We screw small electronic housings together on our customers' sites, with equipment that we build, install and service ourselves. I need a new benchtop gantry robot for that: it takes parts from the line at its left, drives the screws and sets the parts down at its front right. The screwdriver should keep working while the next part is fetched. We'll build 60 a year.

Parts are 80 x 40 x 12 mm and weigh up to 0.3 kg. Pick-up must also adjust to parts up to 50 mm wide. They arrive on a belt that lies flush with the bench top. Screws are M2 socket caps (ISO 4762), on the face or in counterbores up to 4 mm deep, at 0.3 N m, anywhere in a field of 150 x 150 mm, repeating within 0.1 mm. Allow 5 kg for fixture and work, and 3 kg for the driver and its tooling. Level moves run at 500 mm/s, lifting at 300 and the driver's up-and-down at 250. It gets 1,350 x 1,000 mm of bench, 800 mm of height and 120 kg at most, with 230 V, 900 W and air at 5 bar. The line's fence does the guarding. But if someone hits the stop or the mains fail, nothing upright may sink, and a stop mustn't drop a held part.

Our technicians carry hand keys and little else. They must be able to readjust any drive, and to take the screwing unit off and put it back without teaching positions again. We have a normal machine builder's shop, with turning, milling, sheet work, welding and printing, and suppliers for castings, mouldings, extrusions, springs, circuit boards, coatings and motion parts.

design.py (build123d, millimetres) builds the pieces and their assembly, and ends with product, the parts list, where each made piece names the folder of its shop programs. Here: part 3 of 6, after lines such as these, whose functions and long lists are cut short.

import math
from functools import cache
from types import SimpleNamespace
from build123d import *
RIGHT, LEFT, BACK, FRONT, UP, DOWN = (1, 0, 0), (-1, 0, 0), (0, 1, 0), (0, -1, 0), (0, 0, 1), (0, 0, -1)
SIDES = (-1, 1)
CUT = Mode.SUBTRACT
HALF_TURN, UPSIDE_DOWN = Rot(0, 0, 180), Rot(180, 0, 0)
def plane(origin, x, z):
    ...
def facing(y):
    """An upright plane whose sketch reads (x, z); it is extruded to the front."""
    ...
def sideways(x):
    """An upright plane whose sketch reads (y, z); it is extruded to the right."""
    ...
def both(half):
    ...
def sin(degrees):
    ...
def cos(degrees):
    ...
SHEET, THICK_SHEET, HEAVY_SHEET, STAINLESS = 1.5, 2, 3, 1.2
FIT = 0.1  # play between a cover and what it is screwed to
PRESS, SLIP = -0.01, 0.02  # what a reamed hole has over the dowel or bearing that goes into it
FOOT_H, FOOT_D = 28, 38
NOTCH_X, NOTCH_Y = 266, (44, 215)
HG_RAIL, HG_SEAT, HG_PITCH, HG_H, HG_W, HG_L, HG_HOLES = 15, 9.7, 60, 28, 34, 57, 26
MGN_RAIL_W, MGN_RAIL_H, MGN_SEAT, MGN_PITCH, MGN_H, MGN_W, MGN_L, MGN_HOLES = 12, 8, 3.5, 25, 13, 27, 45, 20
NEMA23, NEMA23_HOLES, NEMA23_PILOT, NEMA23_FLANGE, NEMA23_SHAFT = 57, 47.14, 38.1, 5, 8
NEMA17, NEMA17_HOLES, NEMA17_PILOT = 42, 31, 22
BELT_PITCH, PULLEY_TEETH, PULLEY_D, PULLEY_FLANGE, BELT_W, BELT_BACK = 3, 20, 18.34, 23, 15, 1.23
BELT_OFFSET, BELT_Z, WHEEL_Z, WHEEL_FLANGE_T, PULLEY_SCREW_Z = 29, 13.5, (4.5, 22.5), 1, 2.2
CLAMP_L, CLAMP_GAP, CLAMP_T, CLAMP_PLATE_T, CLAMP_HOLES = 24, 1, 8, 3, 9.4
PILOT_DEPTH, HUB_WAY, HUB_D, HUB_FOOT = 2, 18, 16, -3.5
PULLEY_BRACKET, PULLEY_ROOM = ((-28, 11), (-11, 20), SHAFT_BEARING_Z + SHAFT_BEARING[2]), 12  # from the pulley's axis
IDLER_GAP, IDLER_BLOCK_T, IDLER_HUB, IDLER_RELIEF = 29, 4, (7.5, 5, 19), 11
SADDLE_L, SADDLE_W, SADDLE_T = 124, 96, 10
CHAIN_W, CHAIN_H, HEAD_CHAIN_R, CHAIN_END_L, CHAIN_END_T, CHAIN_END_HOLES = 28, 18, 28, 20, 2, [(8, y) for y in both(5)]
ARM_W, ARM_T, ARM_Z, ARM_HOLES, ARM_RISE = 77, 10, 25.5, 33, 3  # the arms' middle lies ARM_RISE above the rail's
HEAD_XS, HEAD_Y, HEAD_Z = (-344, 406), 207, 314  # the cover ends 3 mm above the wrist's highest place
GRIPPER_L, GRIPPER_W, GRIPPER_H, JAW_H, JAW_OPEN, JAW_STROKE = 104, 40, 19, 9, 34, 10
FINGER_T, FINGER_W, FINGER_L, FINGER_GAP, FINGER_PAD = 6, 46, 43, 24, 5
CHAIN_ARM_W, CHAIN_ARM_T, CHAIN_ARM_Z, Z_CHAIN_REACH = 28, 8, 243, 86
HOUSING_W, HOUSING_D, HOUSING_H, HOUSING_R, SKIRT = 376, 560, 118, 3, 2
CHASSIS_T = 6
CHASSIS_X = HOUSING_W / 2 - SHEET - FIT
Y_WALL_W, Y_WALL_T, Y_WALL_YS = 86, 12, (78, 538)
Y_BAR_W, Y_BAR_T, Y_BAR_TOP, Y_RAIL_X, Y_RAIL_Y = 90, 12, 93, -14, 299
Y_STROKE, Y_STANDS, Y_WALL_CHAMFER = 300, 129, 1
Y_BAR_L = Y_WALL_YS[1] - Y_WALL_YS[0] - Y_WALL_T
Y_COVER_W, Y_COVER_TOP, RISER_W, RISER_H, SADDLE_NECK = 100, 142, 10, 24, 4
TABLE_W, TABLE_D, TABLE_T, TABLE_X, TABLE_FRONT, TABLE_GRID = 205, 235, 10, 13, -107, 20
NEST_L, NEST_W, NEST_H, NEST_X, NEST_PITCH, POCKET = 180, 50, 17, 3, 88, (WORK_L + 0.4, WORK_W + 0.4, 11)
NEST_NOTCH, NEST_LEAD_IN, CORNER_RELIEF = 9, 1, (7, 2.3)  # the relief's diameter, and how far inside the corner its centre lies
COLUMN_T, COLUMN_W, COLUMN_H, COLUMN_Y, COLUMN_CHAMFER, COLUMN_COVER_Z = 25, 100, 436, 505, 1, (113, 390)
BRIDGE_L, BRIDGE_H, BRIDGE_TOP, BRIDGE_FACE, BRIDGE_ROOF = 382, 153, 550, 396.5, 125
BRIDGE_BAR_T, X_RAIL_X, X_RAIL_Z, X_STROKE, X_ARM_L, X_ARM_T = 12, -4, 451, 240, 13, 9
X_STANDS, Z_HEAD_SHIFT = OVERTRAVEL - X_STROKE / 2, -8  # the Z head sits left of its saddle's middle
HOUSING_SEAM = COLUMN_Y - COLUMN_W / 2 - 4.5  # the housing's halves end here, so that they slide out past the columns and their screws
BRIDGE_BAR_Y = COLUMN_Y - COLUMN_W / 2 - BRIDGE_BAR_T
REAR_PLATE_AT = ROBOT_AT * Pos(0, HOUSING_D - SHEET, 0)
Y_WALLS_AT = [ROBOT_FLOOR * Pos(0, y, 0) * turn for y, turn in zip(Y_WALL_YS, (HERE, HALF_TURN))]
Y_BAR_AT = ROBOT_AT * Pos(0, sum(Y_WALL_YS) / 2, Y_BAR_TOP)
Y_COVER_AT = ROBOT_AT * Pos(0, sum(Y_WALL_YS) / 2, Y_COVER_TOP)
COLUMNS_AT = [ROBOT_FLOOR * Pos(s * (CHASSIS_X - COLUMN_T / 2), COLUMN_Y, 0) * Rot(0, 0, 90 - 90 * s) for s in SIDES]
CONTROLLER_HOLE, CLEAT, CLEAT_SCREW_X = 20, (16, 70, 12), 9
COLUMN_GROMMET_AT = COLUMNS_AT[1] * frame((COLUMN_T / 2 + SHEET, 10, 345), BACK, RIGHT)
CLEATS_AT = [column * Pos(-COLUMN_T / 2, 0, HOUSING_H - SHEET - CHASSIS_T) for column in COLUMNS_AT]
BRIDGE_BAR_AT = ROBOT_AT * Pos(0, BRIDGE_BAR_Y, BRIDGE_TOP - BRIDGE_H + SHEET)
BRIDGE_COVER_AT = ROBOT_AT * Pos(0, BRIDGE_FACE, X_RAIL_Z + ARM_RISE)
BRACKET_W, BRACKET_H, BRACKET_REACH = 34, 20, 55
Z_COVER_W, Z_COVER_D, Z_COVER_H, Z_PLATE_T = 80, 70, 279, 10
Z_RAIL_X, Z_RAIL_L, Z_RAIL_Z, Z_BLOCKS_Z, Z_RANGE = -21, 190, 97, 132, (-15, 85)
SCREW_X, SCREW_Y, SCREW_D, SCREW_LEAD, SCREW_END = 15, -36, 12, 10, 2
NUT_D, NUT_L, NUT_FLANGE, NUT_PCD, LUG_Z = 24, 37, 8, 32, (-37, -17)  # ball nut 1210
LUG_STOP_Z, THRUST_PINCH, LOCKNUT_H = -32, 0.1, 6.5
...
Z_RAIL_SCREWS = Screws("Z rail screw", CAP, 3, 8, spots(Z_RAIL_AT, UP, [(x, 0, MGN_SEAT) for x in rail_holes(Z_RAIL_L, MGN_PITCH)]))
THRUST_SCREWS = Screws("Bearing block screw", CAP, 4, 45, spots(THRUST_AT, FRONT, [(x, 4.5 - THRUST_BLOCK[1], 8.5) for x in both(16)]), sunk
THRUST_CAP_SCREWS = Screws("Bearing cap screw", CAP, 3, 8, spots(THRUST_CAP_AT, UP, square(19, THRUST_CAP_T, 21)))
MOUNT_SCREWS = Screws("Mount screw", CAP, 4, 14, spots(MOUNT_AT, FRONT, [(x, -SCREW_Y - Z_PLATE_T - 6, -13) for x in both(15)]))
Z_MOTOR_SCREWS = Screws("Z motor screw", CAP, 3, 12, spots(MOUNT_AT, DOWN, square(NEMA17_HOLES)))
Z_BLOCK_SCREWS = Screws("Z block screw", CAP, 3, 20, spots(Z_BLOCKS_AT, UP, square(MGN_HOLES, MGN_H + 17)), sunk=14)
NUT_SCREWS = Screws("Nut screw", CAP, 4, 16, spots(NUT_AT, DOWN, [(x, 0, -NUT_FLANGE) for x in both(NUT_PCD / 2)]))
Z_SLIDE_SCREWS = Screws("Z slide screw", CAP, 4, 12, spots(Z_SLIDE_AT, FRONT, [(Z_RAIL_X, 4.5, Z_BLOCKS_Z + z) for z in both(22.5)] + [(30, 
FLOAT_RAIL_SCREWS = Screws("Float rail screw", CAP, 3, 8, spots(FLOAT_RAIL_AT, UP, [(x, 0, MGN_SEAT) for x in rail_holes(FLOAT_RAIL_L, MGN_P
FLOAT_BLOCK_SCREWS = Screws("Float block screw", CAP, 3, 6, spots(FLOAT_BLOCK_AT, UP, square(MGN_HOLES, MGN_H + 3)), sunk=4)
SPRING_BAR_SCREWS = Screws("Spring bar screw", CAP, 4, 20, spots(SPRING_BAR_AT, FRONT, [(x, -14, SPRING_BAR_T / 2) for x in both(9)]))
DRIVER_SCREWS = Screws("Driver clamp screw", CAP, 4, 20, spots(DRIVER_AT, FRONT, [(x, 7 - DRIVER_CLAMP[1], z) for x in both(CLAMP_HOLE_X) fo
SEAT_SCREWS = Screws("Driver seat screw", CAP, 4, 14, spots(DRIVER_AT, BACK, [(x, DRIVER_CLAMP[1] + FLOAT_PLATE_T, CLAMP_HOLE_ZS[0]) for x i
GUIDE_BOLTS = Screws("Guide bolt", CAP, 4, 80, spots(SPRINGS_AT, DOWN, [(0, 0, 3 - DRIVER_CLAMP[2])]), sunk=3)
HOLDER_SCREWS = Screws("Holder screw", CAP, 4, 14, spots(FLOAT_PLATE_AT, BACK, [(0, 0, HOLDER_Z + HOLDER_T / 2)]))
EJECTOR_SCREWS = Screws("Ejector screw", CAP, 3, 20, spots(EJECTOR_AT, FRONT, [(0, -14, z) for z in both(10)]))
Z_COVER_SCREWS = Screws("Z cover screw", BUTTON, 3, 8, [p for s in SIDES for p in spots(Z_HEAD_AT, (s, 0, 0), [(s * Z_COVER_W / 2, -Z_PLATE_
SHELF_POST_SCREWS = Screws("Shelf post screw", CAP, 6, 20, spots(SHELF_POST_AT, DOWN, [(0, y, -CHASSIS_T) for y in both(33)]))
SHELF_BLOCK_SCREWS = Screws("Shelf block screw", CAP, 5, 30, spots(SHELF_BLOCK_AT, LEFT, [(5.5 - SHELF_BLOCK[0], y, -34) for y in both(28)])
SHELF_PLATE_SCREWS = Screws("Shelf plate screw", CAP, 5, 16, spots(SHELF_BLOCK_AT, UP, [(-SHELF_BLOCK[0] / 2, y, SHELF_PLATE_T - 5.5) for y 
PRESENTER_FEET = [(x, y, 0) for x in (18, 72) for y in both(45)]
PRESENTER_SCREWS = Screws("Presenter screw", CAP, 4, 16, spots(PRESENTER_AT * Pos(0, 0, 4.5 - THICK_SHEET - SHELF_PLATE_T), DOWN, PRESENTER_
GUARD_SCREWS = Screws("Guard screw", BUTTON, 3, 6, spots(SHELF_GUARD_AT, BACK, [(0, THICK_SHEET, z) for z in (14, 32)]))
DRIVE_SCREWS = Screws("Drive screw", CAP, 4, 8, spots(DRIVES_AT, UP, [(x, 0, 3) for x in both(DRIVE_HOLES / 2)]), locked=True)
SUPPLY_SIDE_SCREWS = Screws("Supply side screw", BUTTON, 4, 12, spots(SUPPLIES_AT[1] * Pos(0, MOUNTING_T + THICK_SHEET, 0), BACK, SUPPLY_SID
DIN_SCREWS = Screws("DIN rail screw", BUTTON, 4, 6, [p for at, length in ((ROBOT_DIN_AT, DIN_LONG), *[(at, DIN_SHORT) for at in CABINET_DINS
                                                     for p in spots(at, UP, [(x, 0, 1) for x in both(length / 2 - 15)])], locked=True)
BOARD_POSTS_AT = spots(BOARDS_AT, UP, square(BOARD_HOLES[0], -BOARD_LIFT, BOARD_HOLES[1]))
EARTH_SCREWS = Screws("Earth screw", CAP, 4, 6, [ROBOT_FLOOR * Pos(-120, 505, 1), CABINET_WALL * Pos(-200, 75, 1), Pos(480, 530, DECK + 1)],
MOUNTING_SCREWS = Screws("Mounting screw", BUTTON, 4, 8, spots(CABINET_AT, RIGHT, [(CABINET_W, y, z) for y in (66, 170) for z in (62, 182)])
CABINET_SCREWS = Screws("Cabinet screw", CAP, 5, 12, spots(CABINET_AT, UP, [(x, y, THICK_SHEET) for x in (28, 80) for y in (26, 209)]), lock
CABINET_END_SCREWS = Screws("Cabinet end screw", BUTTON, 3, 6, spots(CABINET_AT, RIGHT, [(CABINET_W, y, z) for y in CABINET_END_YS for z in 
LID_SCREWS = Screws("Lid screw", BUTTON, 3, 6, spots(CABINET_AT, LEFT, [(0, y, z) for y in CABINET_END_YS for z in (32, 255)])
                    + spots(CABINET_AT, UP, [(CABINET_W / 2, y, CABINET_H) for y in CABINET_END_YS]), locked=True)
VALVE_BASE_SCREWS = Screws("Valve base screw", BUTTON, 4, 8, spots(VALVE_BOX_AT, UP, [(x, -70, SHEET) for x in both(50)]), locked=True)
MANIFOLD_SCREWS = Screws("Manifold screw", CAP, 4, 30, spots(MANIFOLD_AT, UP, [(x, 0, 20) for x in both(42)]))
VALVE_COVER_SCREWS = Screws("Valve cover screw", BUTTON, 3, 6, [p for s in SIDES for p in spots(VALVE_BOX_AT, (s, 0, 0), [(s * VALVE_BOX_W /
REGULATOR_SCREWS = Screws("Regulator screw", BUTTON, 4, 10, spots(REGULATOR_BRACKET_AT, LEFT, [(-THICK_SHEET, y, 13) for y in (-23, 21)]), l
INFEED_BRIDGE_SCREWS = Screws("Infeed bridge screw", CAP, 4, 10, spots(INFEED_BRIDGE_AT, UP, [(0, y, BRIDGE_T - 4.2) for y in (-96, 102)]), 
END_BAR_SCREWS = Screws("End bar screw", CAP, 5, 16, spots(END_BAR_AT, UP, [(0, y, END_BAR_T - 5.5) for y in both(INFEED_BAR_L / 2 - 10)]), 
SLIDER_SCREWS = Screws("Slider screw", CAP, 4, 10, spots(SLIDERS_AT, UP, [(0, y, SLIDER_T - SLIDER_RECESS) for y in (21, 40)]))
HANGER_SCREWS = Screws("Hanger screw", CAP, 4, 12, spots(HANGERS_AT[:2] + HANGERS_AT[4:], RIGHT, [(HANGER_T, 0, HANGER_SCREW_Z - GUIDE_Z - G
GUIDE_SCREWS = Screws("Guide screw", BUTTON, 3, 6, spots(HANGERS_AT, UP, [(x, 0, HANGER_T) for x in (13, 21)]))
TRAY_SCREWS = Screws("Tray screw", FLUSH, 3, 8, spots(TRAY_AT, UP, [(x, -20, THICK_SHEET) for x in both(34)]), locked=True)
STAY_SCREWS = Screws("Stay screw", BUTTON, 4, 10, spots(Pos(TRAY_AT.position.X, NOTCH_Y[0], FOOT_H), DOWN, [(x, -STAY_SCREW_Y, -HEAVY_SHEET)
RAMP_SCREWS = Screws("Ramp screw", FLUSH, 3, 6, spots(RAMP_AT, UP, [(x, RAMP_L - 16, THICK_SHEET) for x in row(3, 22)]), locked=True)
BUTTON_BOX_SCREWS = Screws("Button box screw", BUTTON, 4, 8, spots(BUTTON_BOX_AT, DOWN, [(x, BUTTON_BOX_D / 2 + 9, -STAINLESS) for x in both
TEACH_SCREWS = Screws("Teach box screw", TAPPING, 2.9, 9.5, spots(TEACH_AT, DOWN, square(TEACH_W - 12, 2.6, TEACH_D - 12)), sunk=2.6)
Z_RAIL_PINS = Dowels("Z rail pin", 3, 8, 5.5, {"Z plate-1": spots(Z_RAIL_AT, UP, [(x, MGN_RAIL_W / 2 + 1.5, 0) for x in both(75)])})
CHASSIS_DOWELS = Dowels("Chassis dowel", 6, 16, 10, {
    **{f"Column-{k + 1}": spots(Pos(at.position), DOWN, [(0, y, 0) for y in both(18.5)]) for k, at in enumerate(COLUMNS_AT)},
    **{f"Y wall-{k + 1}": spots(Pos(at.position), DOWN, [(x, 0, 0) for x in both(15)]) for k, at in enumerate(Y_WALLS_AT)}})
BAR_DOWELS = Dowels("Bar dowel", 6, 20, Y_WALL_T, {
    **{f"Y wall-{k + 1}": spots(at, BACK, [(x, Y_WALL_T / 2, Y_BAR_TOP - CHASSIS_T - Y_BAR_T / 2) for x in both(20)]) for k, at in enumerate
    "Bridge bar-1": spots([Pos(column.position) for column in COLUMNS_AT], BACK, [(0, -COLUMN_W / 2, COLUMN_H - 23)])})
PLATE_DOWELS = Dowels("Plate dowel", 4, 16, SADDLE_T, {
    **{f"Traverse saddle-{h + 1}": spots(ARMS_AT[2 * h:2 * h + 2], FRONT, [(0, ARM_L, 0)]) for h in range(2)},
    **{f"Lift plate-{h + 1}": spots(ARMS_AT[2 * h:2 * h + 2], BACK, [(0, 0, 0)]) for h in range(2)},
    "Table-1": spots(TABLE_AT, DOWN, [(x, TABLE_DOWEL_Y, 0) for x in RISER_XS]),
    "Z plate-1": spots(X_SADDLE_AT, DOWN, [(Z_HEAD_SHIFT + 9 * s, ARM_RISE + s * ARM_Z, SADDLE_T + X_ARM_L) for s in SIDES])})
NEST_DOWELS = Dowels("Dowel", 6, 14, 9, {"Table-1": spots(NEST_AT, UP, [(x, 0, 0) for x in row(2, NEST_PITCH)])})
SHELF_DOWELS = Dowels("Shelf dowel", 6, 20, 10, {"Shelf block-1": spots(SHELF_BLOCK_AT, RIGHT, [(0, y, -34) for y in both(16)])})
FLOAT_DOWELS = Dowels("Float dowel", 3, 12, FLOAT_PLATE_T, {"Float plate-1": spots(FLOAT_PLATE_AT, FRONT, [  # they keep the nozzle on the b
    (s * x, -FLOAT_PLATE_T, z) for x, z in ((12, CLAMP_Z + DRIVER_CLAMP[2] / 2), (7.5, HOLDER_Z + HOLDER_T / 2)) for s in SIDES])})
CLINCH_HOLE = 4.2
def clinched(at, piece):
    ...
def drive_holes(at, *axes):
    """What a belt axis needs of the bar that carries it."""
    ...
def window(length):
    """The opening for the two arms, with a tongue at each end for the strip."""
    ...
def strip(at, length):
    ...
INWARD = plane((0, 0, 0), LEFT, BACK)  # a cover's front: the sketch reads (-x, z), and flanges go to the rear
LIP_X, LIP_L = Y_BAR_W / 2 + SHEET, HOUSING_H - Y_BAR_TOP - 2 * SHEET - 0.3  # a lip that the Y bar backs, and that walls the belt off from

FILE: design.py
def make_rear_plate():
    """Closes the housing behind and between the columns, with mains inlet, gland and vents"""
    face, top, half = facing(SHEET), plane((0, 0, HOUSING_H), LEFT, DOWN), CHASSIS_X - COLUMN_T - 0.5
    front, rear = HOUSING_SEAM + 0.5 - HOUSING_D + SHEET, -SHEET
    notch, lip_end = Y_WALL_YS[1] + Y_WALL_T / 2 + 1 - HOUSING_D + SHEET, front + 55
    with BuildPart() as plate:
        prism(top, [(-half, front), (-LIP_X, front), (-LIP_X, notch, 1), (LIP_X, notch, 1), (LIP_X, front), (half, front), (half, rear), (-half, rear)], SHEET)
        flange(top, (half, rear), (-half, rear), HOUSING_H + SKIRT - 2 * SHEET, SHEET, wider=(CHASSIS_X - half,) * 2)
        flange(top, (LIP_X, lip_end), (LIP_X, front), LIP_L, SHEET)
        flange(top, (-LIP_X, front), (-LIP_X, lip_end), LIP_L, SHEET)
        slots(face, [((x, 75), (x, 100)) for x in row(20, 14)], 4, SHEET)
        prism(Plane(REAR_PLATE_AT.inverse() * INLET_AT).offset(-SHEET), oblong(both(14), both(16), 3), SHEET, CUT)  # IEC 60320 C14 with a fuse drawer
        clinched(REAR_PLATE_AT, "Rear plate")
        plain(REAR_PLATE_AT, ROBOT_HOLES_AT[1:], GLAND_HOLE, SHEET)
        cleared(REAR_PLATE_AT, REAR_PLATE_SCREWS, REAR_TOP_SCREWS)
    return plate.part


def make_rear_cleat():
    """Sits on a column, and takes the screws of the rear plate's top"""
    width, length, height = CLEAT
    with BuildPart() as cleat:
        block((-width, 0), both(length / 2), (-height, 0))
        cleared(CLEATS_AT[1], CLEAT_SCREWS)
        tapped_through(CLEATS_AT[1], REAR_TOP_SCREWS)
    return cleat.part


def make_front_bracket():
    """Leads the robot onto its dowels, from the front and from the left."""
    rise, bend = 22, 2 * THICK_SHEET
    with BuildPart() as bracket:
        walls = pan(Plane.XY, both(BRACKET_W / 2), (0, rise + THICK_SHEET), THICK_SHEET, north=BRACKET_H - bend)
        flange(*walls["north"], BRACKET_REACH - rise - bend, THICK_SHEET, angle=-90, corner=2)
        slots(Plane.XY, [((x, 7), (x, 12)) for x in both(9)], CLEARANCE[5], THICK_SHEET)
    return bracket.part


def make_y_wall():
    """Carries one end of the Y bar and of its cover"""
    at, half, height = Y_WALLS_AT[0], Y_WALL_W / 2, Y_COVER_TOP - CHASSIS_T - SHEET
    with BuildPart() as wall:
        prism(facing(Y_WALL_T / 2), [(-half, 0), (half, 0), (half, height, 2), (-half, height, 2)], Y_WALL_T)
        prism(facing(Y_WALL_T / 2), oblong(both(20), (26, 62), 8), Y_WALL_T, CUT)
        chamfer(wall.faces().sort_by(Axis.Y)[0].edges(), Y_WALL_CHAMFER)  # clears the bend of the cover
        plain(at, [Y_AXIS.jack * UPSIDE_DOWN], CLEARANCE[5], 2 * Y_WALL_T)  # a key reaches the belt's jack screw
        cleared(at, Y_BAR_SCREWS)
        tapped(at, Y_WALL_SCREWS, Y_TOP_SCREWS)
        tapped_through(at, Y_COVER_SCREWS)
        pressed(at, BAR_DOWELS)
        pressed(at, CHASSIS_DOWELS, through=False)
    return wall.part


def make_y_bar():
    """Carries the table's rail and drive"""
    with BuildPart() as bar:
        block(both(Y_BAR_W / 2), both(Y_BAR_L / 2), (-Y_BAR_T, 0))
        drive_holes(Y_BAR_AT, Y_AXIS)
        tapped(Y_BAR_AT, Y_BAR_SCREWS)
        slipped(Y_BAR_AT, BAR_DOWELS)
    return bar.part


def make_y_saddle():
    """Reaches round the Y cover, up to the table"""
    with BuildPart() as saddle:
        block(both(SADDLE_L / 2), both(SADDLE_L / 2), (0, RISER_H), r=2)
        block(both(SADDLE_L / 2 - RISER_W), both(SADDLE_L), (SADDLE_T, RISER_H), mode=CUT)
        for s in SIDES:  # the cover's sides dip in here, and leave a slot of 8 mm, over 20 mm from the belt (ISO 13857)
            block(sorted((s * (SADDLE_L / 2 - 2 * RISER_W), s * (SADDLE_L / 2 - RISER_W))), both(SADDLE_L), (SADDLE_NECK, SADDLE_T), mode=CUT)
        cleared(Y_SADDLE_AT, BLOCK_SCREWS, CLAMP_SCREWS)
        tapped(Y_SADDLE_AT, TABLE_SCREWS)
        slipped(Y_SADDLE_AT, PLATE_DOWELS)
    return saddle.part


def make_y_cover():
    length = Y_BAR_L + 2 * (Y_WALL_T + FIT + SHEET)
    end, side = Y_COVER_TOP - HOUSING_H - 1, Y_COVER_TOP - Y_BAR_TOP - HG_H - SADDLE_NECK - 1
    with BuildPart() as cover:
        pan(plane((0, 0, 0), LEFT, DOWN), both(Y_COVER_W / 2), both(length / 2), SHEET, south=end, north=end, east=side, west=side)
        cleared(Y_COVER_AT, Y_COVER_SCREWS, Y_TOP_SCREWS)
    return cover.part


def make_table():
    with BuildPart() as table:
        block(both(TABLE_W / 2), (0, TABLE_D), (0, TABLE_T), r=6)
        with Locations((0, 7 * TABLE_GRID, TABLE_T)):
            with GridLocations(TABLE_GRID, TABLE_GRID, 9, 8):
                Hole(4 / 2)  # M4 grid for fixtures
        cleared(TABLE_AT, TABLE_SCREWS)
        tapped_through(TABLE_AT, NEST_SCREWS)
        pressed(TABLE_AT, NEST_DOWELS, PLATE_DOWELS)
    return table.part


def make_nest():
    """Holds two workpieces, so low that a carried one passes over them; the notches let the fingers in, and the reliefs take square corners."""
    (length, width, depth), (relief, inset) = POCKET, CORNER_RELIEF
    floor = Plane.XY.offset(NEST_H - depth)
    with BuildPart() as nest:
        block(both(NEST_L / 2), both(NEST_W / 2), (0, NEST_H), r=3)
        for x in row(2, NEST_PITCH):
            prism(floor, oblong((x - length / 2, x + length / 2), both(width / 2)), depth, CUT)
            holes(floor, [(x + dx, dy) for dx, dy, _ in square(length - 2 * inset, 0, width - 2 * inset)], relief, depth)
            for s in SIDES:
                block((x - FINGER_W / 2 - 3, x + FINGER_W / 2 + 3), sorted((s * (width / 2 - 4), s * NEST_W)), (NEST_H - NEST_NOTCH, NEST_H), mode=CUT)
        chamfer(nest.edges().group_by(Axis.Z)[-1], NEST_LEAD_IN)
        cleared(NEST_AT, NEST_SCREWS)
        slipped(NEST_AT, NEST_DOWELS, through=True)
    return nest.part


# ---------------------------------------------------------------- columns and bridge

def make_column():
    at = COLUMNS_AT[1]
    with BuildPart() as column:
        block(both(COLUMN_T / 2), both(COLUMN_W / 2), (0, COLUMN_H))
        prism(sideways(COLUMN_T / 2 - 17), oblong(both(25), (30, COLUMN_H + 20), 10), 17, CUT)  # cable way
        prism(sideways(-COLUMN_T / 2), oblong(both(25), (30, 75), 10), COLUMN_T, CUT)
        chamfer(column.faces().sort_by(Axis.X)[-1].edges(), COLUMN_CHAMFER)  # clears the bends of its cover
        tapped(at, COLUMN_SCREWS, COLUMN_COVER_SCREWS, CONTROLLER_SCREWS)
        tapped_through(at, CLEAT_SCREWS)
        pressed(at, CHASSIS_DOWELS, through=False)
        for side in COLUMNS_AT:
            tapped(side, BRIDGE_SCREWS)
            slipped(side, BAR_DOWELS)
    return column.part


def make_column_cover():
    with BuildPart() as cover:
        pan(plane((COLUMN_T / 2 + SHEET, 0, 0), FRONT, LEFT), both(COLUMN_W / 2 + FIT + SHEET), COLUMN_COVER_Z, SHEET, east=COLUMN_T + SHEET, west=COLUMN_T + SHEET, r=SHEET)
        plain(COLUMNS_AT[1], [COLUMN_GROMMET_AT], CONTROLLER_HOLE, SHEET)  # for the driver controller's leads
        cleared(COLUMNS_AT[1], COLUMN_COVER_SCREWS, CONTROLLER_SCREWS)
    return cover.part


def make_bridge_bar():
    """Carries the carriage's rail and drive"""
    with BuildPart() as bar:
        block(both(BRIDGE_L / 2 - SHEET - 0.5), (0, BRIDGE_BAR_T), (0, BRIDGE_H - 2 * SHEET))
        drive_holes(BRIDGE_BAR_AT, X_AXIS)
        cleared(BRIDGE_BAR_AT, BRIDGE_SCREWS)
        pressed(BRIDGE_BAR_AT, BAR_DOWELS)
        plain(BRIDGE_BAR_AT, BRIDGE_POSTS_AT, 4, BRIDGE_BAR_T)
        tapped(BRIDGE_BAR_AT, BRIDGE_TOP_SCREWS)
    return bar.part


def make_bridge_cover():
    top = BRIDGE_TOP - X_RAIL_Z - ARM_RISE
    end = BRIDGE_BAR_Y + BRIDGE_BAR_T - BRIDGE_FACE - 1
    with BuildPart() as cover:
        pan(INWARD, both(BRIDGE_L / 2), (top - BRIDGE_H, top), SHEET, north=BRIDGE_ROOF, south=BRIDGE_BAR_Y - BRIDGE_FACE - 1, east=end, west=end)
        window(BRIDGE_L)
        plain(BRIDGE_COVER_AT, [ROOF_GROMMET_AT], ROOF_HOLE, SHEET)  # for the chain's cables
        plain(BRIDGE_COVER_AT, [X_AXIS.jack * UPSIDE_DOWN], CLEARANCE[5], 20)  # a key reaches the belt's jack screw
        cleared(BRIDGE_COVER_AT, BRIDGE_FACE_SCREWS, BRIDGE_TOP_SCREWS, ANCHOR_SCREWS)
        clinched(BRIDGE_COVER_AT, "Bridge cover")
    return cover.part


def make_bridge_strip():
    """Shields the carriage's rail"""
    return strip(BRIDGE_COVER_AT, BRIDGE_L)


def make_x_saddle():
    """Its two ribs reach through the bridge cover"""
    with BuildPart() as saddle:
        block(both(SADDLE_L / 2), both(SADDLE_W / 2), (0, SADDLE_T), r=5)
        for y in both(ARM_Z):
            block([Z_HEAD_SHIFT + x for x in both(ARM_W / 2)], (ARM_RISE + y - X_ARM_T / 2, ARM_RISE + y + X_ARM_T / 2), (SADDLE_T, SADDLE_T + X_ARM_L), r=2)
        cleared(X_SADDLE_AT, BLOCK_SCREWS, CLAMP_SCREWS)
        tapped(X_SADDLE_AT, Z_PLATE_SCREWS)
        slipped(X_SADDLE_AT, PLATE_DOWELS)
    return saddle.part


# ---------------------------------------------------------------- Z head

def make_z_plate():
    """Back of the Z head"""
    with BuildPart() as plate:
        block(both(Z_COVER_W / 2 - SHEET - FIT), (-Z_PLATE_T, 0), (2, Z_COVER_H - 4))
        prism(facing(0), oblong((-14, 28), (214, 240), 8), Z_PLATE_T, CUT)  # cable way
        cleared(Z_HEAD_AT, Z_PLATE_SCREWS, CHAIN_ARM_SCREWS)
        tapped_through(Z_HEAD_AT, Z_RAIL_SCREWS, THRUST_SCREWS, MOUNT_SCREWS, EJECTOR_SCREWS)
        plain(Z_HEAD_AT, Z_BUFFERS_AT, BUFFER_STUD, Z_PLATE_T)
        tapped(Z_HEAD_AT, Z_COVER_SCREWS)
        pressed(Z_HEAD_AT, PLATE_DOWELS, Z_RAIL_PINS)
    return plate.part


def make_bearing_block():
    """Holds the ball screw's two angular-contact bearings"""
    (width, front), height = THRUST_BLOCK, THRUST_SHOULDER + 2 * THRUST_BEARING[2] - THRUST_PINCH  # so that the cap bears on the rings
    with BuildPart() as housing:
        block(both(width / 2), (-front, -SCREW_Y - Z_PLATE_T), (0, height))
        seat(THRUST_BEARING[1], Pos(0, 0, height), height - THRUST_SHOULDER)  # H7
        disc(19, 0, THRUST_SHOULDER, CUT)
        cleared(THRUST_AT, THRUST_SCREWS)
        tapped(THRUST_AT, THRUST_CAP_SCREWS)
    return housing.part


def make_bearing_cap():
    """Clamps the outer rings"""
    with BuildPart() as cap:
        block(both(15), (-THRUST_BLOCK[1] - 1, 15), (0, THRUST_CAP_T), r=3)
        disc(19, 0, THRUST_CAP_T, CUT)
        cleared(THRUST_CAP_AT, THRUST_CAP_SCREWS)
    return cap.part


def make_motor_mount():
    """Carries the Z motor and the home switch"""
    back = -SCREW_Y - Z_PLATE_T
    with BuildPart() as mount:
        block((-SCREW_X - 34, NEMA17 / 2), (-NEMA17 / 2, back), (0, MOUNT_T))
        block(both(NEMA17 / 2), (back - 6, back), (-20, 0))
        seat(NEMA17_PILOT + 0.1, Pos(0, 0, MOUNT_T), MOUNT_T)
        plain(MOUNT_AT, [Z_SENSOR_AT], 8, MOUNT_T)  # M8 x 1
        cleared(MOUNT_AT, Z_MOTOR_SCREWS, MOUNT_SCREWS)
    return mount.part


def make_z_saddle():
    """Joins the guide blocks, the ball nut and the slide"""
    on_blocks, outer, inner, tip = -Z_PLATE_T - MGN_H, Z_RAIL_X - 15, Z_RAIL_X + MGN_W / 2, 36
    with BuildPart() as saddle:
        prism(facing(on_blocks), [(outer, LUG_Z[0]), (tip, LUG_Z[0]), (tip, LUG_Z[1]), (inner, LUG_Z[1], 6.5), (inner, 43), (outer, 43)], on_blocks - Z_SLIDE_Y)
        prism(facing(-Z_PLATE_T - 4), [(inner + 7, LUG_Z[0]), (tip - 13, LUG_Z[0]), (tip - 13, LUG_STOP_Z, 3.5), (tip, LUG_STOP_Z), (tip, LUG_Z[1]), (inner + 7, LUG_Z[1])], MGN_H - 4)
        seat(NUT_D + 0.1, Pos(SCREW_X, SCREW_Y, LUG_Z[0]) * Rot(180, 0, 0), LUG_Z[1] - LUG_Z[0])
        cleared(Z_SADDLE_AT, Z_BLOCK_SCREWS)
        tapped(Z_SADDLE_AT, NUT_SCREWS, Z_SLIDE_SCREWS)
    return saddle.part


def make_z_slide():
    with BuildPart() as slide:
        prism(facing(Z_SLIDE_T), oblong(both(Z_SLIDE_W / 2), (0, Z_SLIDE_L), 3), Z_SLIDE_T)
        cleared(Z_SLIDE_AT, Z_SLIDE_SCREWS)
        tapped_through(Z_SLIDE_AT, FLOAT_RAIL_SCREWS, SPRING_BAR_SCREWS)
    return slide.part


def make_spring_bar():
    """The float's springs press against it, and its guide bolts hang from it"""
    half, reach = DRIVER_CLAMP[0] / 2, GUIDE_BOLT_Y - Z_SLIDE_Y + Z_SLIDE_T - 6
    with BuildPart() as bar:
        prism(Plane.XY, [(-half, 0), (-half, reach, 3), (-18.5, reach, 3), (-18.5, -14, 5), (18.5, -14, 5), (18.5, reach, 3), (half, reach, 3), (half, 0)], SPRING_BAR_T)
        cleared(SPRING_BAR_AT, SPRING_BAR_SCREWS)
        tapped_through(SPRING_BAR_AT, GUIDE_BOLTS)
    return bar.part


def make_float_spring():
    """Lets the driver give as the screw goes down"""
    with BuildPart() as spring:
        disc(SPRING_D, 0, SPRING_FITTED)
        disc(SPRING_D - 2 * SPRING_WIRE, 0, SPRING_FITTED, CUT)
    return spring.part


def make_float_plate():
    half, tail, top = DRIVER_CLAMP[0] / 2, HOLDER_W / 2, FLOAT_RAIL_L - FLOAT
    side = [(tail, HOLDER_Z), (tail, CLAMP_Z, 5), (half, CLAMP_Z, 2), (half, top, 2)]
    with BuildPart() as plate:
        prism(facing(0), side + [(-c[0], *c[1:]) for c in reversed(side)], FLOAT_PLATE_T)
        cleared(FLOAT_PLATE_AT, FLOAT_BLOCK_SCREWS, HOLDER_SCREWS, SEAT_SCREWS)
        pressed(FLOAT_PLATE_AT, FLOAT_DOWELS)
    return plate.part


def make_driver_seat():
    """Rear half of the split clamp round the driver's neck."""
    width, depth, height = DRIVER_CLAMP
    with BuildPart() as half:
        block(both(width / 2), (0.5, depth), (0, height), r=2)
        disc(DRIVER_NECK, 0, height, CUT)
        tapped_through(DRIVER_AT, DRIVER_SCREWS)
        cleared(DRIVER_AT, GUIDE_BOLTS)
        slipped(DRIVER_AT, FLOAT_DOWELS)
    return half.part


def make_driver_cap():
    width, depth, height = DRIVER_CLAMP
    with BuildPart() as half:
        block(both(width / 2), (-depth, -0.5), (0, height), r=2)
        disc(DRIVER_NECK, 0, height, CUT)
        cleared(DRIVER_AT, DRIVER_SCREWS)
    return half.part


def make_nozzle_holder():
    with BuildPart() as holder:
        prism(Plane.XY, [(-HOLDER_W / 2, -12, 4), (HOLDER_W / 2, -12, 4), (HOLDER_W / 2, DRIVER_CLAMP[1]), (-HOLDER_W / 2, DRIVER_CLAMP[1])], HOLDER_T)
        disc(NOZZLE_STEPS[-1][0], 0, HOLDER_T, CUT)  # M12 x 1
        tapped(HOLDER_AT, HOLDER_SCREWS)
        slipped(HOLDER_AT, FLOAT_DOWELS)
    return holder.part

def make_nozzle():
    """Guides the vacuum sleeve, and holds its spring and the bush that seals round the bit."""
    (body, shoulder), top = NOZZLE_STEPS[1], NOZZLE_STEPS[-1][1]
    with BuildPart() as nozzle:
        for (d, end), (_, foot) in zip(NOZZLE_STEPS, ((0, NOZZLE_FOOT), *NOZZLE_STEPS)):
            disc(d, foot, end)
        turned(oblong((NOZZLE_RELIEF[0] / 2, NOZZLE_RELIEF[0]), (shoulder, shoulder + NOZZLE_RELIEF[1])), CUT)  # thread relief
        disc(NOZZLE_GUIDE, NOZZLE_FOOT, top, CUT)  # H7
        disc(NOZZLE_CHAMBER, SLEEVE_COLLAR_Z[0], top, CUT)
        seat(round(BUSH[1]), Pos(0, 0, top), BUSH[2])  # H7
        rod(3, (0, 0, NOZZLE_PORT), RIGHT, body, CUT)  # M3 for the hose fitting
    return nozzle.part


def make_nozzle_sleeve():
    """Sucks up an ISO 4762 M2 screw, whose head is 3.98 at most. It stops on the work and slides back, while the bit drives on into a counterbore."""
    with BuildPart() as sleeve:
        disc(SLEEVE_D, 0, SLEEVE_L)
        disc(SLEEVE_COLLAR, *SLEEVE_COLLAR_Z)
        seat(MOUTH_D, UPSIDE_DOWN, MOUTH_L)
        disc(SLEEVE_BORE, MOUTH_L, SLEEVE_L, CUT)
        rod(SLEEVE_PORT, (-SLEEVE_D, 0, NOZZLE_PORT), RIGHT, 2 * SLEEVE_D, CUT)
    return sleeve.part


def make_sleeve_spring():
    """Keeps the sleeve out over the bit"""
    return make_sleeve(SLEEVE_SPRING_D, SLEEVE_SPRING_D - 2 * SLEEVE_WIRE, SLEEVE_FITTED)


def make_z_cover():
    with BuildPart() as cover:
        pan(INWARD.offset(-Z_COVER_D), both(Z_COVER_W / 2), (0, Z_COVER_H), SHEET, north=Z_COVER_D, east=Z_COVER_D, west=Z_COVER_D)
        prism(facing(SHEET - Z_COVER_D), oblong(both(DRIVER_CLAMP[0] / 2 + 2), (-10, FLOAT_RAIL_L + SPRING_BAR_T - Z_RANGE[0] + 3), 3), SHEET, CUT)
        plain(Z_HEAD_AT, SMALL_HOLES_AT[:1], SMALL_GROMMET_HOLE, SHEET)  # for the vacuum hose
        cleared(Z_HEAD_AT, Z_COVER_SCREWS)
        clinched(Z_HEAD_AT, "Z cover")
    return cover.part


def make_z_chain_arm():
    """Takes the moving end of the bridge's chain"""
    half, tip = CHAIN_ARM_W / 2, Z_CHAIN_REACH + CHAIN_W / 2
    with BuildPart() as arm:
        prism(Plane.XY.offset(-CHAIN_ARM_T / 2), [(-half, 0), (half, 0), (half, tip, 3), (-half, tip, 3)], CHAIN_ARM_T)
        tapped(Z_ARM_AT, CHAIN_ARM_SCREWS)
        tapped_through(Z_ARM_AT, CHAIN_SCREWS)
    return arm.part


# ---------------------------------------------------------------- presenter shelf

def make_shelf_post():
    """Stands inside the housing, and takes the shelf's load to the chassis"""
    width, length, height = SHELF_POST
    with BuildPart() as upright:
        block(both(width / 2), both(length / 2), (0, height))
        prism(sideways(-width / 2), oblong(both(22), (22, height - 26), 10), width, CUT)
        tapped(SHELF_POST_AT, SHELF_POST_SCREWS)
        tapped_through(SHELF_POST_AT, SHELF_BLOCK_SCREWS)
        slipped(SHELF_POST_AT, SHELF_DOWELS)
    return upright.part


def make_shelf_block():
    width, length, height = SHELF_BLOCK
    with BuildPart() as spacer:
        block((-width, 0), both(length / 2), (-height, 0))
        cleared(SHELF_BLOCK_AT, SHELF_BLOCK_SCREWS)
        tapped(SHELF_BLOCK_AT, SHELF_PLATE_SCREWS)
        pressed(SHELF_BLOCK_AT, SHELF_DOWELS)
    return spacer.part


def make_shelf_plate():
    """Shelf and presenter slide on it in four slots, until the screw lies under the bit."""
    adjust = [[(PRESENTER_X + x, y + way) for way in both(PRESENTER_PLAY)] for x, y, _ in PRESENTER_FEET]
    with BuildPart() as plate:
        block((-93, 16), both(SHELF_W / 2 - 4), (0, SHELF_PLATE_T), r=3)
        slots(Plane.XY, adjust, CLEARANCE[4], SHELF_PLATE_T)
        slots(Plane.XY, adjust, 8, PRESENTER_SCREWS.sunk)
        cleared(SHELF_PLATE_AT, SHELF_PLATE_SCREWS)
    return plate.part


def make_shelf():
    with BuildPart() as shelf:
        pan(Plane.XY, both(SHELF_L / 2), both(SHELF_W / 2), THICK_SHEET, south=SHELF_LIP, north=SHELF_LIP, corner=2)
        prism(facing(THICK_SHEET - SHELF_W / 2), oblong((-5, 29), (19, 2 * SHELF_LIP), 2), THICK_SHEET, CUT)
        holes(facing(THICK_SHEET - SHELF_W / 2), [(-83, 11), (-67, 28), (5, 11)], CLEARANCE[3], THICK_SHEET)
        cleared(SHELF_AT, PRESENTER_SCREWS, counterbore=False)
        clinched(SHELF_AT, "Shelf")
    return shelf.part


def make_shelf_guard():
    with BuildPart() as guard:
        prism(facing(THICK_SHEET), oblong((-8, 11), (4, 70), 2), THICK_SHEET)
        slots(facing(THICK_SHEET), [((-2, 63), (5, 63))], 4.5, THICK_SHEET)
        cleared(SHELF_GUARD_AT, GUARD_SCREWS)
    return guard.part


# ---------------------------------------------------------------- cabinet and valve box

def make_cabinet_back():
    """Right wall and floor"""
    with BuildPart() as back:
        pan(plane((CABINET_W, 0, 0), FRONT, LEFT), (-CABINET_D, 0), (0, CABINET_H - SHEET - FIT), THICK_SHEET, south=CABINET_W - 4)
        for y in (0, CABINET_D - CABINET_LAP - 1):
            block((0, CABINET_W - 2 * THICK_SHEET - 3), (y, y + CABINET_LAP + 1), (0, THICK_SHEET), mode=CUT)
        plain(CABINET_AT, CABINET_HOLES_AT, GLAND_HOLE, THICK_SHEET)
        plain(CABINET_AT, [at * Rot(180, 0, 0) for at in BOARD_POSTS_AT[4:]], CLINCH_HOLE, THICK_SHEET)  # for M3 clinch standoffs
        cleared(CABINET_AT, CABINET_SCREWS, CABINET_END_SCREWS, SUPPLY_SIDE_SCREWS, MOUNTING_SCREWS)
    return back.part


def make_mounting_plate():
    """Carries the cabinet's electrics, and is left bare for their earth"""
    front, rear, top = CABINET_LAP + 2, CABINET_D - CABINET_LAP - 1, CABINET_H - 8
    with BuildPart() as plate:
        prism(sideways(CABINET_W - THICK_SHEET - MOUNTING_T), [(56, 8, 3), (rear, 8, 3), (rear, top, 3), (front, top, 3), (front, 96, 3), (56, 96, 5)], MOUNTING_T)
        cleared(CABINET_AT, SUPPLY_SIDE_SCREWS)
        tapped_through(CABINET_AT, DRIVE_SCREWS, DIN_SCREWS, EARTH_SCREWS, MOUNTING_SCREWS)
    return plate.part


def cabinet_end(at, piece, on, across):
    pan(on, across, (0, CABINET_H - SHEET), SHEET, north=CABINET_LAP, east=CABINET_LAP, west=CABINET_LAP)
    block((CABINET_W - 12, CABINET_W), both(CABINET_LAP + 1), (0, 5), mode=CUT)  # clears the bend of the floor
    block((0, 2 * SHEET + 0.2), both(CABINET_LAP + 1), (CABINET_H - 2 * SHEET, CABINET_H), mode=CUT)  # and that of the lid
    clinched(at, piece)


def make_cabinet_front():
    face = facing(SHEET)
    with BuildPart() as front:
        cabinet_end(CABINET_AT, "Cabinet front", INWARD, (THICK_SHEET - CABINET_W, -SHEET))
        slots(face, [((FAN_X - 10, z + dz), (FAN_X + 10, z + dz)) for z in FAN_ZS for dz in row(5, 6)], 3, SHEET)
        holes(face, [(FAN_X + x, z + y) for z in FAN_ZS for x, y, _ in square(FAN_HOLES)], CLEARANCE[3], SHEET)  # 40 mm fans
        holes(face, [(39, 307)], 4.5, SHEET)
    return front.part


def make_cabinet_rear():
    """With a gland for the switched mains"""
    with BuildPart() as rear:
        cabinet_end(CABINET_REAR_AT, "Cabinet rear", facing(0), (SHEET, CABINET_W - THICK_SHEET))
        plain(CABINET_REAR_AT, [MAINS_HOLE_AT], GLAND_HOLE, SHEET)
    return rear.part


def make_cabinet_lid():
    """Top and vented left side."""
    with BuildPart() as lid:
        pan(sideways(0), (0, CABINET_D), (0, CABINET_H), SHEET, north=CABINET_W)
        slots(sideways(0), [((CABINET_D / 2 - 60, 154 + z), (CABINET_D / 2 + 60, 154 + z)) for z in row(28, 8)], 3.5, SHEET)
        cleared(CABINET_AT, LID_SCREWS)
    return lid.part


def make_valve_base():
    """Floor of the valve box"""
    with BuildPart() as base:
        pan(Plane.XY, both(VALVE_BOX_W / 2 - SHEET - FIT), both(VALVE_BOX_D / 2 - 4), SHEET, east=18, west=18, corner=2)
        cleared(VALVE_BOX_AT, VALVE_BASE_SCREWS, MANIFOLD_SCREWS)
        clinched(VALVE_BOX_AT, "Valve base")
    return base.part


def make_valve_cover():
    depth = VALVE_BOX_H - 0.5
    with BuildPart() as cover:
        pan(plane((0, 0, VALVE_BOX_H), LEFT, DOWN), both(VALVE_BOX_W / 2), both(VALVE_BOX_D / 2), SHEET, south=depth, east=depth, north=depth, west=depth)
        prism(facing(SHEET - VALVE_BOX_D / 2), oblong((-62, -22), (-10, 30), 5), SHEET, CUT)  # for tubes and leads
        prism(facing(VALVE_BOX_D / 2), oblong((22, 62), (-10, 30), 5), SHEET, CUT)
        cleared(VALVE_BOX_AT, VALVE_COVER_SCREWS)
    return cover.part


def make_regulator_bracket():
    with BuildPart() as bracket:
        pan(Plane.XY, (-REGULATOR_REACH - 21, 0), (-29, 27), THICK_SHEET, east=20, corner=3)
        holes(Plane.XY, [(-REGULATOR_REACH, 0)], 28.5, THICK_SHEET)  # M28 neck
        cleared(REGULATOR_BRACKET_AT, REGULATOR_SCREWS)
    return bracket.part


# ---------------------------------------------------------------- infeed, tray and small boxes

def make_infeed_bridge():
    with BuildPart() as bridge:
        block(both(INFEED_BAR_W / 2), both(INFEED_BAR_L / 2), (0, BRIDGE_T), r=2)
        cleared(INFEED_BRIDGE_AT, INFEED_BRIDGE_SCREWS)
        tapped_through(INFEED_BRIDGE_AT, SLIDER_SCREWS)
    return bridge.part


def make_end_bar():
    """The guides' inner hangers are set along its two slots, as the outer ones are by the sliders."""
    (channel, depth), half = NUT_CHANNEL, INFEED_BAR_W / 2
    adjust = lambda ways: [[(y - INFEED_BAR_Y + s * way, END_BAR_T / 2) for way in ways] for y, s in zip(GUIDE_YS, SIDES)]
    with BuildPart() as bar:
        block(both(half), both(INFEED_BAR_L / 2), (0, END_BAR_T), r=6)
        slots(sideways(-half), adjust(GUIDE_WAY), CLEARANCE[4], INFEED_BAR_W)
        slots(sideways(half - depth), adjust((GUIDE_WAY[0] - 1, GUIDE_WAY[1] + 1)), channel, depth)
        cleared(END_BAR_AT, END_BAR_SCREWS)
        tapped(END_BAR_AT, HANGER_SCREWS)
        tapped_through(END_BAR_AT, PART_SENSOR_SCREWS)
    return bar.part


def make_slider():
    """Sets the outer end of a guide to the width of the work."""
    adjust = [((0, 12), (0, SLIDER_L - SLIDER_HOLE - 10))]
    with BuildPart() as slider:
        block(both(SLIDER_W / 2), (-SLIDER_HOLE, SLIDER_L - SLIDER_HOLE), (0, SLIDER_T), r=2)
        slots(Plane.XY, adjust, CLEARANCE[4], SLIDER_T)
        slots(Plane.XY.offset(SLIDER_T - SLIDER_RECESS), adjust, 8, SLIDER_RECESS)
        tapped_through(SLIDERS_AT[1], HANGER_SCREWS, beyond=SLIDER_W)
    return slider.part


def make_hanger():
    with BuildPart() as hanger:
        pan(Plane.XY, (0, HANGER_FOOT), both(HANGER_W / 2), HANGER_T, west=HANGER_H, corner=4)
        slots(sideways(0), [((0, 36), (0, HANGER_H - 8))], CLEARANCE[4], HANGER_T)
        cleared(HANGERS_AT[0], GUIDE_SCREWS)
    return hanger.part


def make_guide():
    """Leads the work in; the origin lies under the left gripper, whose finger enters the two notches."""
    inner, outer, right = -GUIDE_W / 2, GUIDE_W / 2, -NOTCH_X - 2 - HEAD_XS[0]
    left, floor = right - GUIDE_L, JAW_OPEN + FINGER_T + 2 - (GUIDE_GAP + GUIDE_W) / 2
    notch = lambda a, b: [(a, inner, 1.5), (a, floor, 3), (b, floor, 3), (b, inner, 1.5)]
    near, far = FINGER_GAP / 2 - 3, FINGER_W / 2 + 3
    with BuildPart() as guide:
        prism(Plane.XY.offset(-GUIDE_T / 2), [(left, outer - 16, 3), (left + GUIDE_TAPER, inner, 20), *notch(-far, -near), *notch(near, far),
                                              (right, inner, 2), (right, outer, 2), (left, outer, 3)], GUIDE_T)
        tapped_through(GUIDES_AT[1], GUIDE_SCREWS)
    return guide.part


def make_work_stop():
    """Stops the work with its middle under the left gripper."""
    with BuildPart() as tongue:
        block((0, -NOTCH_X - 2 - WORK_STOP_AT.position.X), both(HANGER_W / 2), (0, GUIDE_T), r=2)
        tapped_through(WORK_STOP_AT, GUIDE_SCREWS)
    return tongue.part


def make_tray():
    with BuildPart() as tray:
        pan(Plane.XY, both(TRAY_W / 2), (-TRAY_D, 0), THICK_SHEET, south=10, east=13, west=10)
        countersunk(TRAY_AT, TRAY_SCREWS)
    return tray.part


def make_ramp():
    """The work slides at this slope on a clear PTFE film"""
    with BuildPart() as ramp:
        pan(Plane.XY, both(TRAY_W / 2 - 2 * THICK_SHEET - 0.5), (0, RAMP_L), THICK_SHEET, east=12, west=10, corner=3)
        countersunk(RAMP_AT, RAMP_SCREWS)
    return ramp.part


def make_ramp_stay():
    """Is screwed under the plate, and rises through its notch to carry the ramp"""
    bend, under = 2 * HEAVY_SHEET, plane((0, 0, 0), LEFT, DOWN)
    start = (NOTCH_Y[0] + HEAVY_SHEET + bend - RAMP_AT.position.Y - bend * sin(RAMP_SLOPE)) / cos(RAMP_SLOPE)
    web = RAMP_AT.position.Z + start * sin(RAMP_SLOPE) - bend * cos(RAMP_SLOPE) - FOOT_H - HEAVY_SHEET
    with BuildPart() as stay:
        prism(under, oblong(both(STAY_W / 2), (start, RAMP_L - 8)), HEAVY_SHEET)
        upright = flange(under, (-STAY_W / 2, start), (STAY_W / 2, start), web, HEAVY_SHEET, angle=90 - RAMP_SLOPE)
        flange(*upright, STAY_FOOT, HEAVY_SHEET, angle=-90, corner=3)
        cleared(RAMP_AT, STAY_SCREWS)
        tapped_through(RAMP_AT, RAMP_SCREWS)
    return stay.part


def make_button_box():
    """Shields the terminals of the controls that sit in the plate."""
    bend, side = 2 * STAINLESS, BUTTON_BOX_H - 0.5
    with BuildPart() as box:
        walls = pan(Plane.XY.offset(-BUTTON_BOX_H), both(BUTTON_BOX_W / 2), both(BUTTON_BOX_D / 2), STAINLESS, south=side, east=side, west=side, north=BUTTON_BOX_H - bend)
        flange(*walls["north"], 14, STAINLESS, angle=-90, corner=3)
        plain(BUTTON_BOX_AT, SMALL_HOLES_AT[1:], SMALL_GROMMET_HOLE, STAINLESS)
        cleared(BUTTON_BOX_AT, BUTTON_BOX_SCREWS)
    return box.part


def make_teach_box():
    half_w, half_d = TEACH_W / 2, TEACH_D / 2
    section = lambda inset: [(inset - half_d, TEACH_BASE_T), (half_d - inset, TEACH_BASE_T), (half_d - inset, TEACH_H - inset), (inset + 7 - half_d, TEACH_H - inset), (inset - half_d, TEACH_H - inset - 10)]
    with BuildPart() as hollow:
        prism(sideways(TEACH_WALL - half_w), section(TEACH_WALL), TEACH_W - 2 * TEACH_WALL)
        for x, y, _ in square(TEACH_W - 12, 0, TEACH_D - 12):
            block((x - 4, x + 4), (y - 4, y + 4), (0, TEACH_H), mode=CUT)  # screw bosses
    with BuildPart() as box:
        prism(sideways(-half_w), section(0), TEACH_W)
        fillet(box.edges().filter_by(Axis.Z), 3)
        add(hollow.part, mode=CUT)
        holes(Plane.XY.offset(TEACH_H - TEACH_WALL), TEACH_KEYS, 7.4, TEACH_WALL)
        holes(facing(half_d), [(0, 14)], 7, TEACH_WALL)
        plain(TEACH_AT, TEACH_SCREWS.places, 2.3, 12)
    return box.part


def make_teach_base():
    with BuildPart() as base:
        block(both(TEACH_W / 2), both(TEACH_D / 2), (0, TEACH_BASE_T), r=3)
        cleared(TEACH_AT, TEACH_SCREWS)
    return base.part


def make_interface_board():
    """Gathers the sensors, and switches brakes and valves for a PLC"""
    with BuildPart() as board:
        block(both(BOARD_L / 2), both(BOARD_W / 2), (0, BOARD_T))
        holes(Plane.XY, [p[:2] for p in square(BOARD_HOLES[0], 0, BOARD_HOLES[1])], 3.2, BOARD_T)
    return board.part


# ---------------------------------------------------------------- bought parts: guides and drives

HG_THREADS = threads(4, 5, UP, square(HG_HOLES, HG_H))
MGN_THREADS = threads(3, 3.5, UP, square(MGN_HOLES, MGN_H))
PULLEY_THREADS = [t for out in (RIGHT, BACK) for t in threads(3, 4.8, out, [Vector(out) * 8 + (0, 0, PULLEY_SCREW_Z)])]
CLAMP_PLATE_THREADS = threads(3, CLAMP_PLATE_T, BACK, [(0, -BELT_BACK, z) for z in both(CLAMP_HOLES)])
Z_MOTOR_THREADS = threads(3, 5, UP, square(NEMA17_HOLES))
BALL_NUT_HOLES = [(x, 0) for x in both(NUT_PCD / 2)]
THRUST_TOP = THRUST_Z + THRUST_SHOULDER + 2 * THRUST_BEARING[2]
COUPLING_THREADS = threads(3, 7, FRONT, [(0, -9.5, 4)]) + threads(3, 7.5, FRONT, [(0, -9.5, COUPLING_L - 4)])
GRIPPER_THREADS = (threads(4, 7, UP, [(0, y, 0) for y in both(33)])
                   + [t for s in SIDES for t in threads(5, 5, (s, 0, 0), [(s * GRIPPER_W / 2, y, -9) for y in both(44)])])
JAW_THREADS = threads(3, 8, FRONT, [(x, 0, 0) for x in row(3, 10)])


def guide_rail(length, width, height, pitch, d, screw_seat):
    centres = [(x, 0) for x in rail_holes(length, pitch)]
    waist = [(width / 2, 0), (width / 2, 0.45 * height), (width / 2 - 1.2, 0.6 * height), (width / 2, 0.75 * height), (width / 2, height)]
    with BuildPart() as rail:
        prism(sideways(-length / 2), waist + [(-y, z) for y, z in reversed(waist)], length)
        holes(Plane.XY, centres, CLEARANCE[d], height)
        holes(Plane.XY.offset(screw_seat), centres, COUNTERBORE[d], height)
    return rail.part


def make_hg_rail(length):
    return guide_rail(length, HG_RAIL, HG_RAIL, HG_PITCH, 4, HG_SEAT)


def make_mgn_rail(length):
    return guide_rail(length, MGN_RAIL_W, MGN_RAIL_H, MGN_PITCH, 3, MGN_SEAT)


def guide_block(length, width, height, under, rail_w, rail_h, listed):
    with BuildPart() as runner:
        block(both(length / 2 - 5), both(width / 2), (under, height))
        block(both(length / 2), both(width / 2 - 0.5), (under, height - 0.5))  # end caps with wipers
        block(both(length), both(rail_w / 2 + 0.05), (0, rail_h + 0.05), mode=CUT)
        thread_holes(listed)
    return runner.part


def make_hg_block():
    return guide_block(HG_L, HG_W, HG_H, 4.3, HG_RAIL, HG_RAIL, HG_THREADS)


def make_mgn_block():
    return guide_block(MGN_L, MGN_W, MGN_H, 3, MGN_RAIL_W, MGN_RAIL_H, MGN_THREADS)


def motor_section(size, z0, z1, corner):
    half, flat = size / 2, size / 2 - corner
    quarter = [(half, -flat), (half, flat), (flat, half), (-flat, half)]
    prism(Plane.XY.offset(z0), quarter + [(-x, -y) for x, y in quarter], z1 - z0)


def make_stator(length):
    """NEMA 23 stepper; its face is z = 0, and its socket looks toward -y."""
    with BuildPart() as stator:
        block(both(NEMA23 / 2), both(NEMA23 / 2), (-NEMA23_FLANGE, 0), r=4)
        motor_section(NEMA23, -length, -NEMA23_FLANGE, 16)
        disc(NEMA23_PILOT, 0, 1.6)
        block(both(8), (-NEMA23 / 2 - 6, -NEMA23 / 2), (2 - length, 12 - length))
        disc(36.4, 7.9 - length, -9.9, CUT)
        disc(8.1, -length, 1.6, CUT)
        holes(Plane.XY.offset(-NEMA23_FLANGE), [p[:2] for p in square(NEMA23_HOLES)], CLEARANCE[4], NEMA23_FLANGE)
    return stator.part


def make_rotor(length, wall):
    """Its long shaft goes through the bar and the pulley, into the bracket's bearing."""
    flats, r = (wall + HUB_FOOT, wall + 8), NEMA23_SHAFT / 2
    with BuildPart() as rotor:
        disc(NEMA23_SHAFT, 1 - length, wall + WHEEL_Z[1])
        disc(NEMA23_SHAFT - SLIP, wall + WHEEL_Z[1], wall + PULLEY_BRACKET[2])
        disc(36, 8 - length, -10)
        block((r - 0.5, r), both(r), flats, mode=CUT)  # two flats for the set screws
        block(both(r), (r - 0.5, r), flats, mode=CUT)
    return rotor.part


def make_motor_cap(size, length, corner, socket=5):
    """The case of an encoder or a brake, with a socket that stands out or is sunk."""
    with BuildPart() as cap:
        motor_section(size, -length, 0, corner)
        block(both(7), sorted((-size / 2 - socket, -size / 2)), (2 - length, -2), mode=Mode.ADD if socket > 0 else CUT)
    return cap.part


def make_z_stator():
    with BuildPart() as stator:
        motor_section(NEMA17, -Z_MOTOR_L, 0, 4)
        disc(NEMA17_PILOT, 0, 2)
        block(both(7), (-NEMA17 / 2, 2 - NEMA17 / 2), (-30, -20), mode=CUT)  # socket
        disc(26.4, 5.9 - Z_MOTOR_L, -7.9, CUT)
        disc(5.1, -Z_MOTOR_L, 2, CUT)
        thread_holes(Z_MOTOR_THREADS)
    return stator.part


def make_z_rotor():
    with BuildPart() as rotor:
        disc(5, 1 - Z_MOTOR_L, 21)
        disc(26, 6 - Z_MOTOR_L, -8)
        block(both(3), (2, 3), (8, 21), mode=CUT)
    return rotor.part


def toothed_wheel():
    low, high = WHEEL_Z
    with BuildSketch(Plane.XY.offset(low)) as teeth:
        Circle(PULLEY_D / 2)
        with PolarLocations(PULLEY_D / 2 - 0.3, PULLEY_TEETH):
            Circle(0.9, mode=CUT)
    extrude(teeth.sketch, amount=high - low)
    disc(PULLEY_FLANGE, low, low + WHEEL_FLANGE_T)
    disc(PULLEY_FLANGE, high - WHEEL_FLANGE_T, high)


def make_pulley():
    with BuildPart() as pulley:
        toothed_wheel()
        disc(HUB_D, HUB_FOOT, WHEEL_Z[0])
        disc(NEMA23_SHAFT, HUB_FOOT, WHEEL_Z[1], CUT)
        thread_holes(PULLEY_THREADS)
    return pulley.part


def make_idler():
    """With the outer rings of its two bearings."""
    with BuildPart() as idler:
        toothed_wheel()
        disc(IDLER_HUB[0] + 0.1, *WHEEL_Z, CUT)
    return idler.part


def make_belt(centres):
    """Drawn as its back, without the teeth"""
    with BuildPart() as belt:
        with BuildSketch(Plane.XY.offset(BELT_Z - BELT_W / 2)):
            SlotCenterPoint((centres / 2, 0), (centres, 0), PULLEY_D + 2 * BELT_BACK)
            SlotCenterPoint((centres / 2, 0), (centres, 0), PULLEY_D, mode=CUT)
        extrude(amount=BELT_W)
    return belt.part
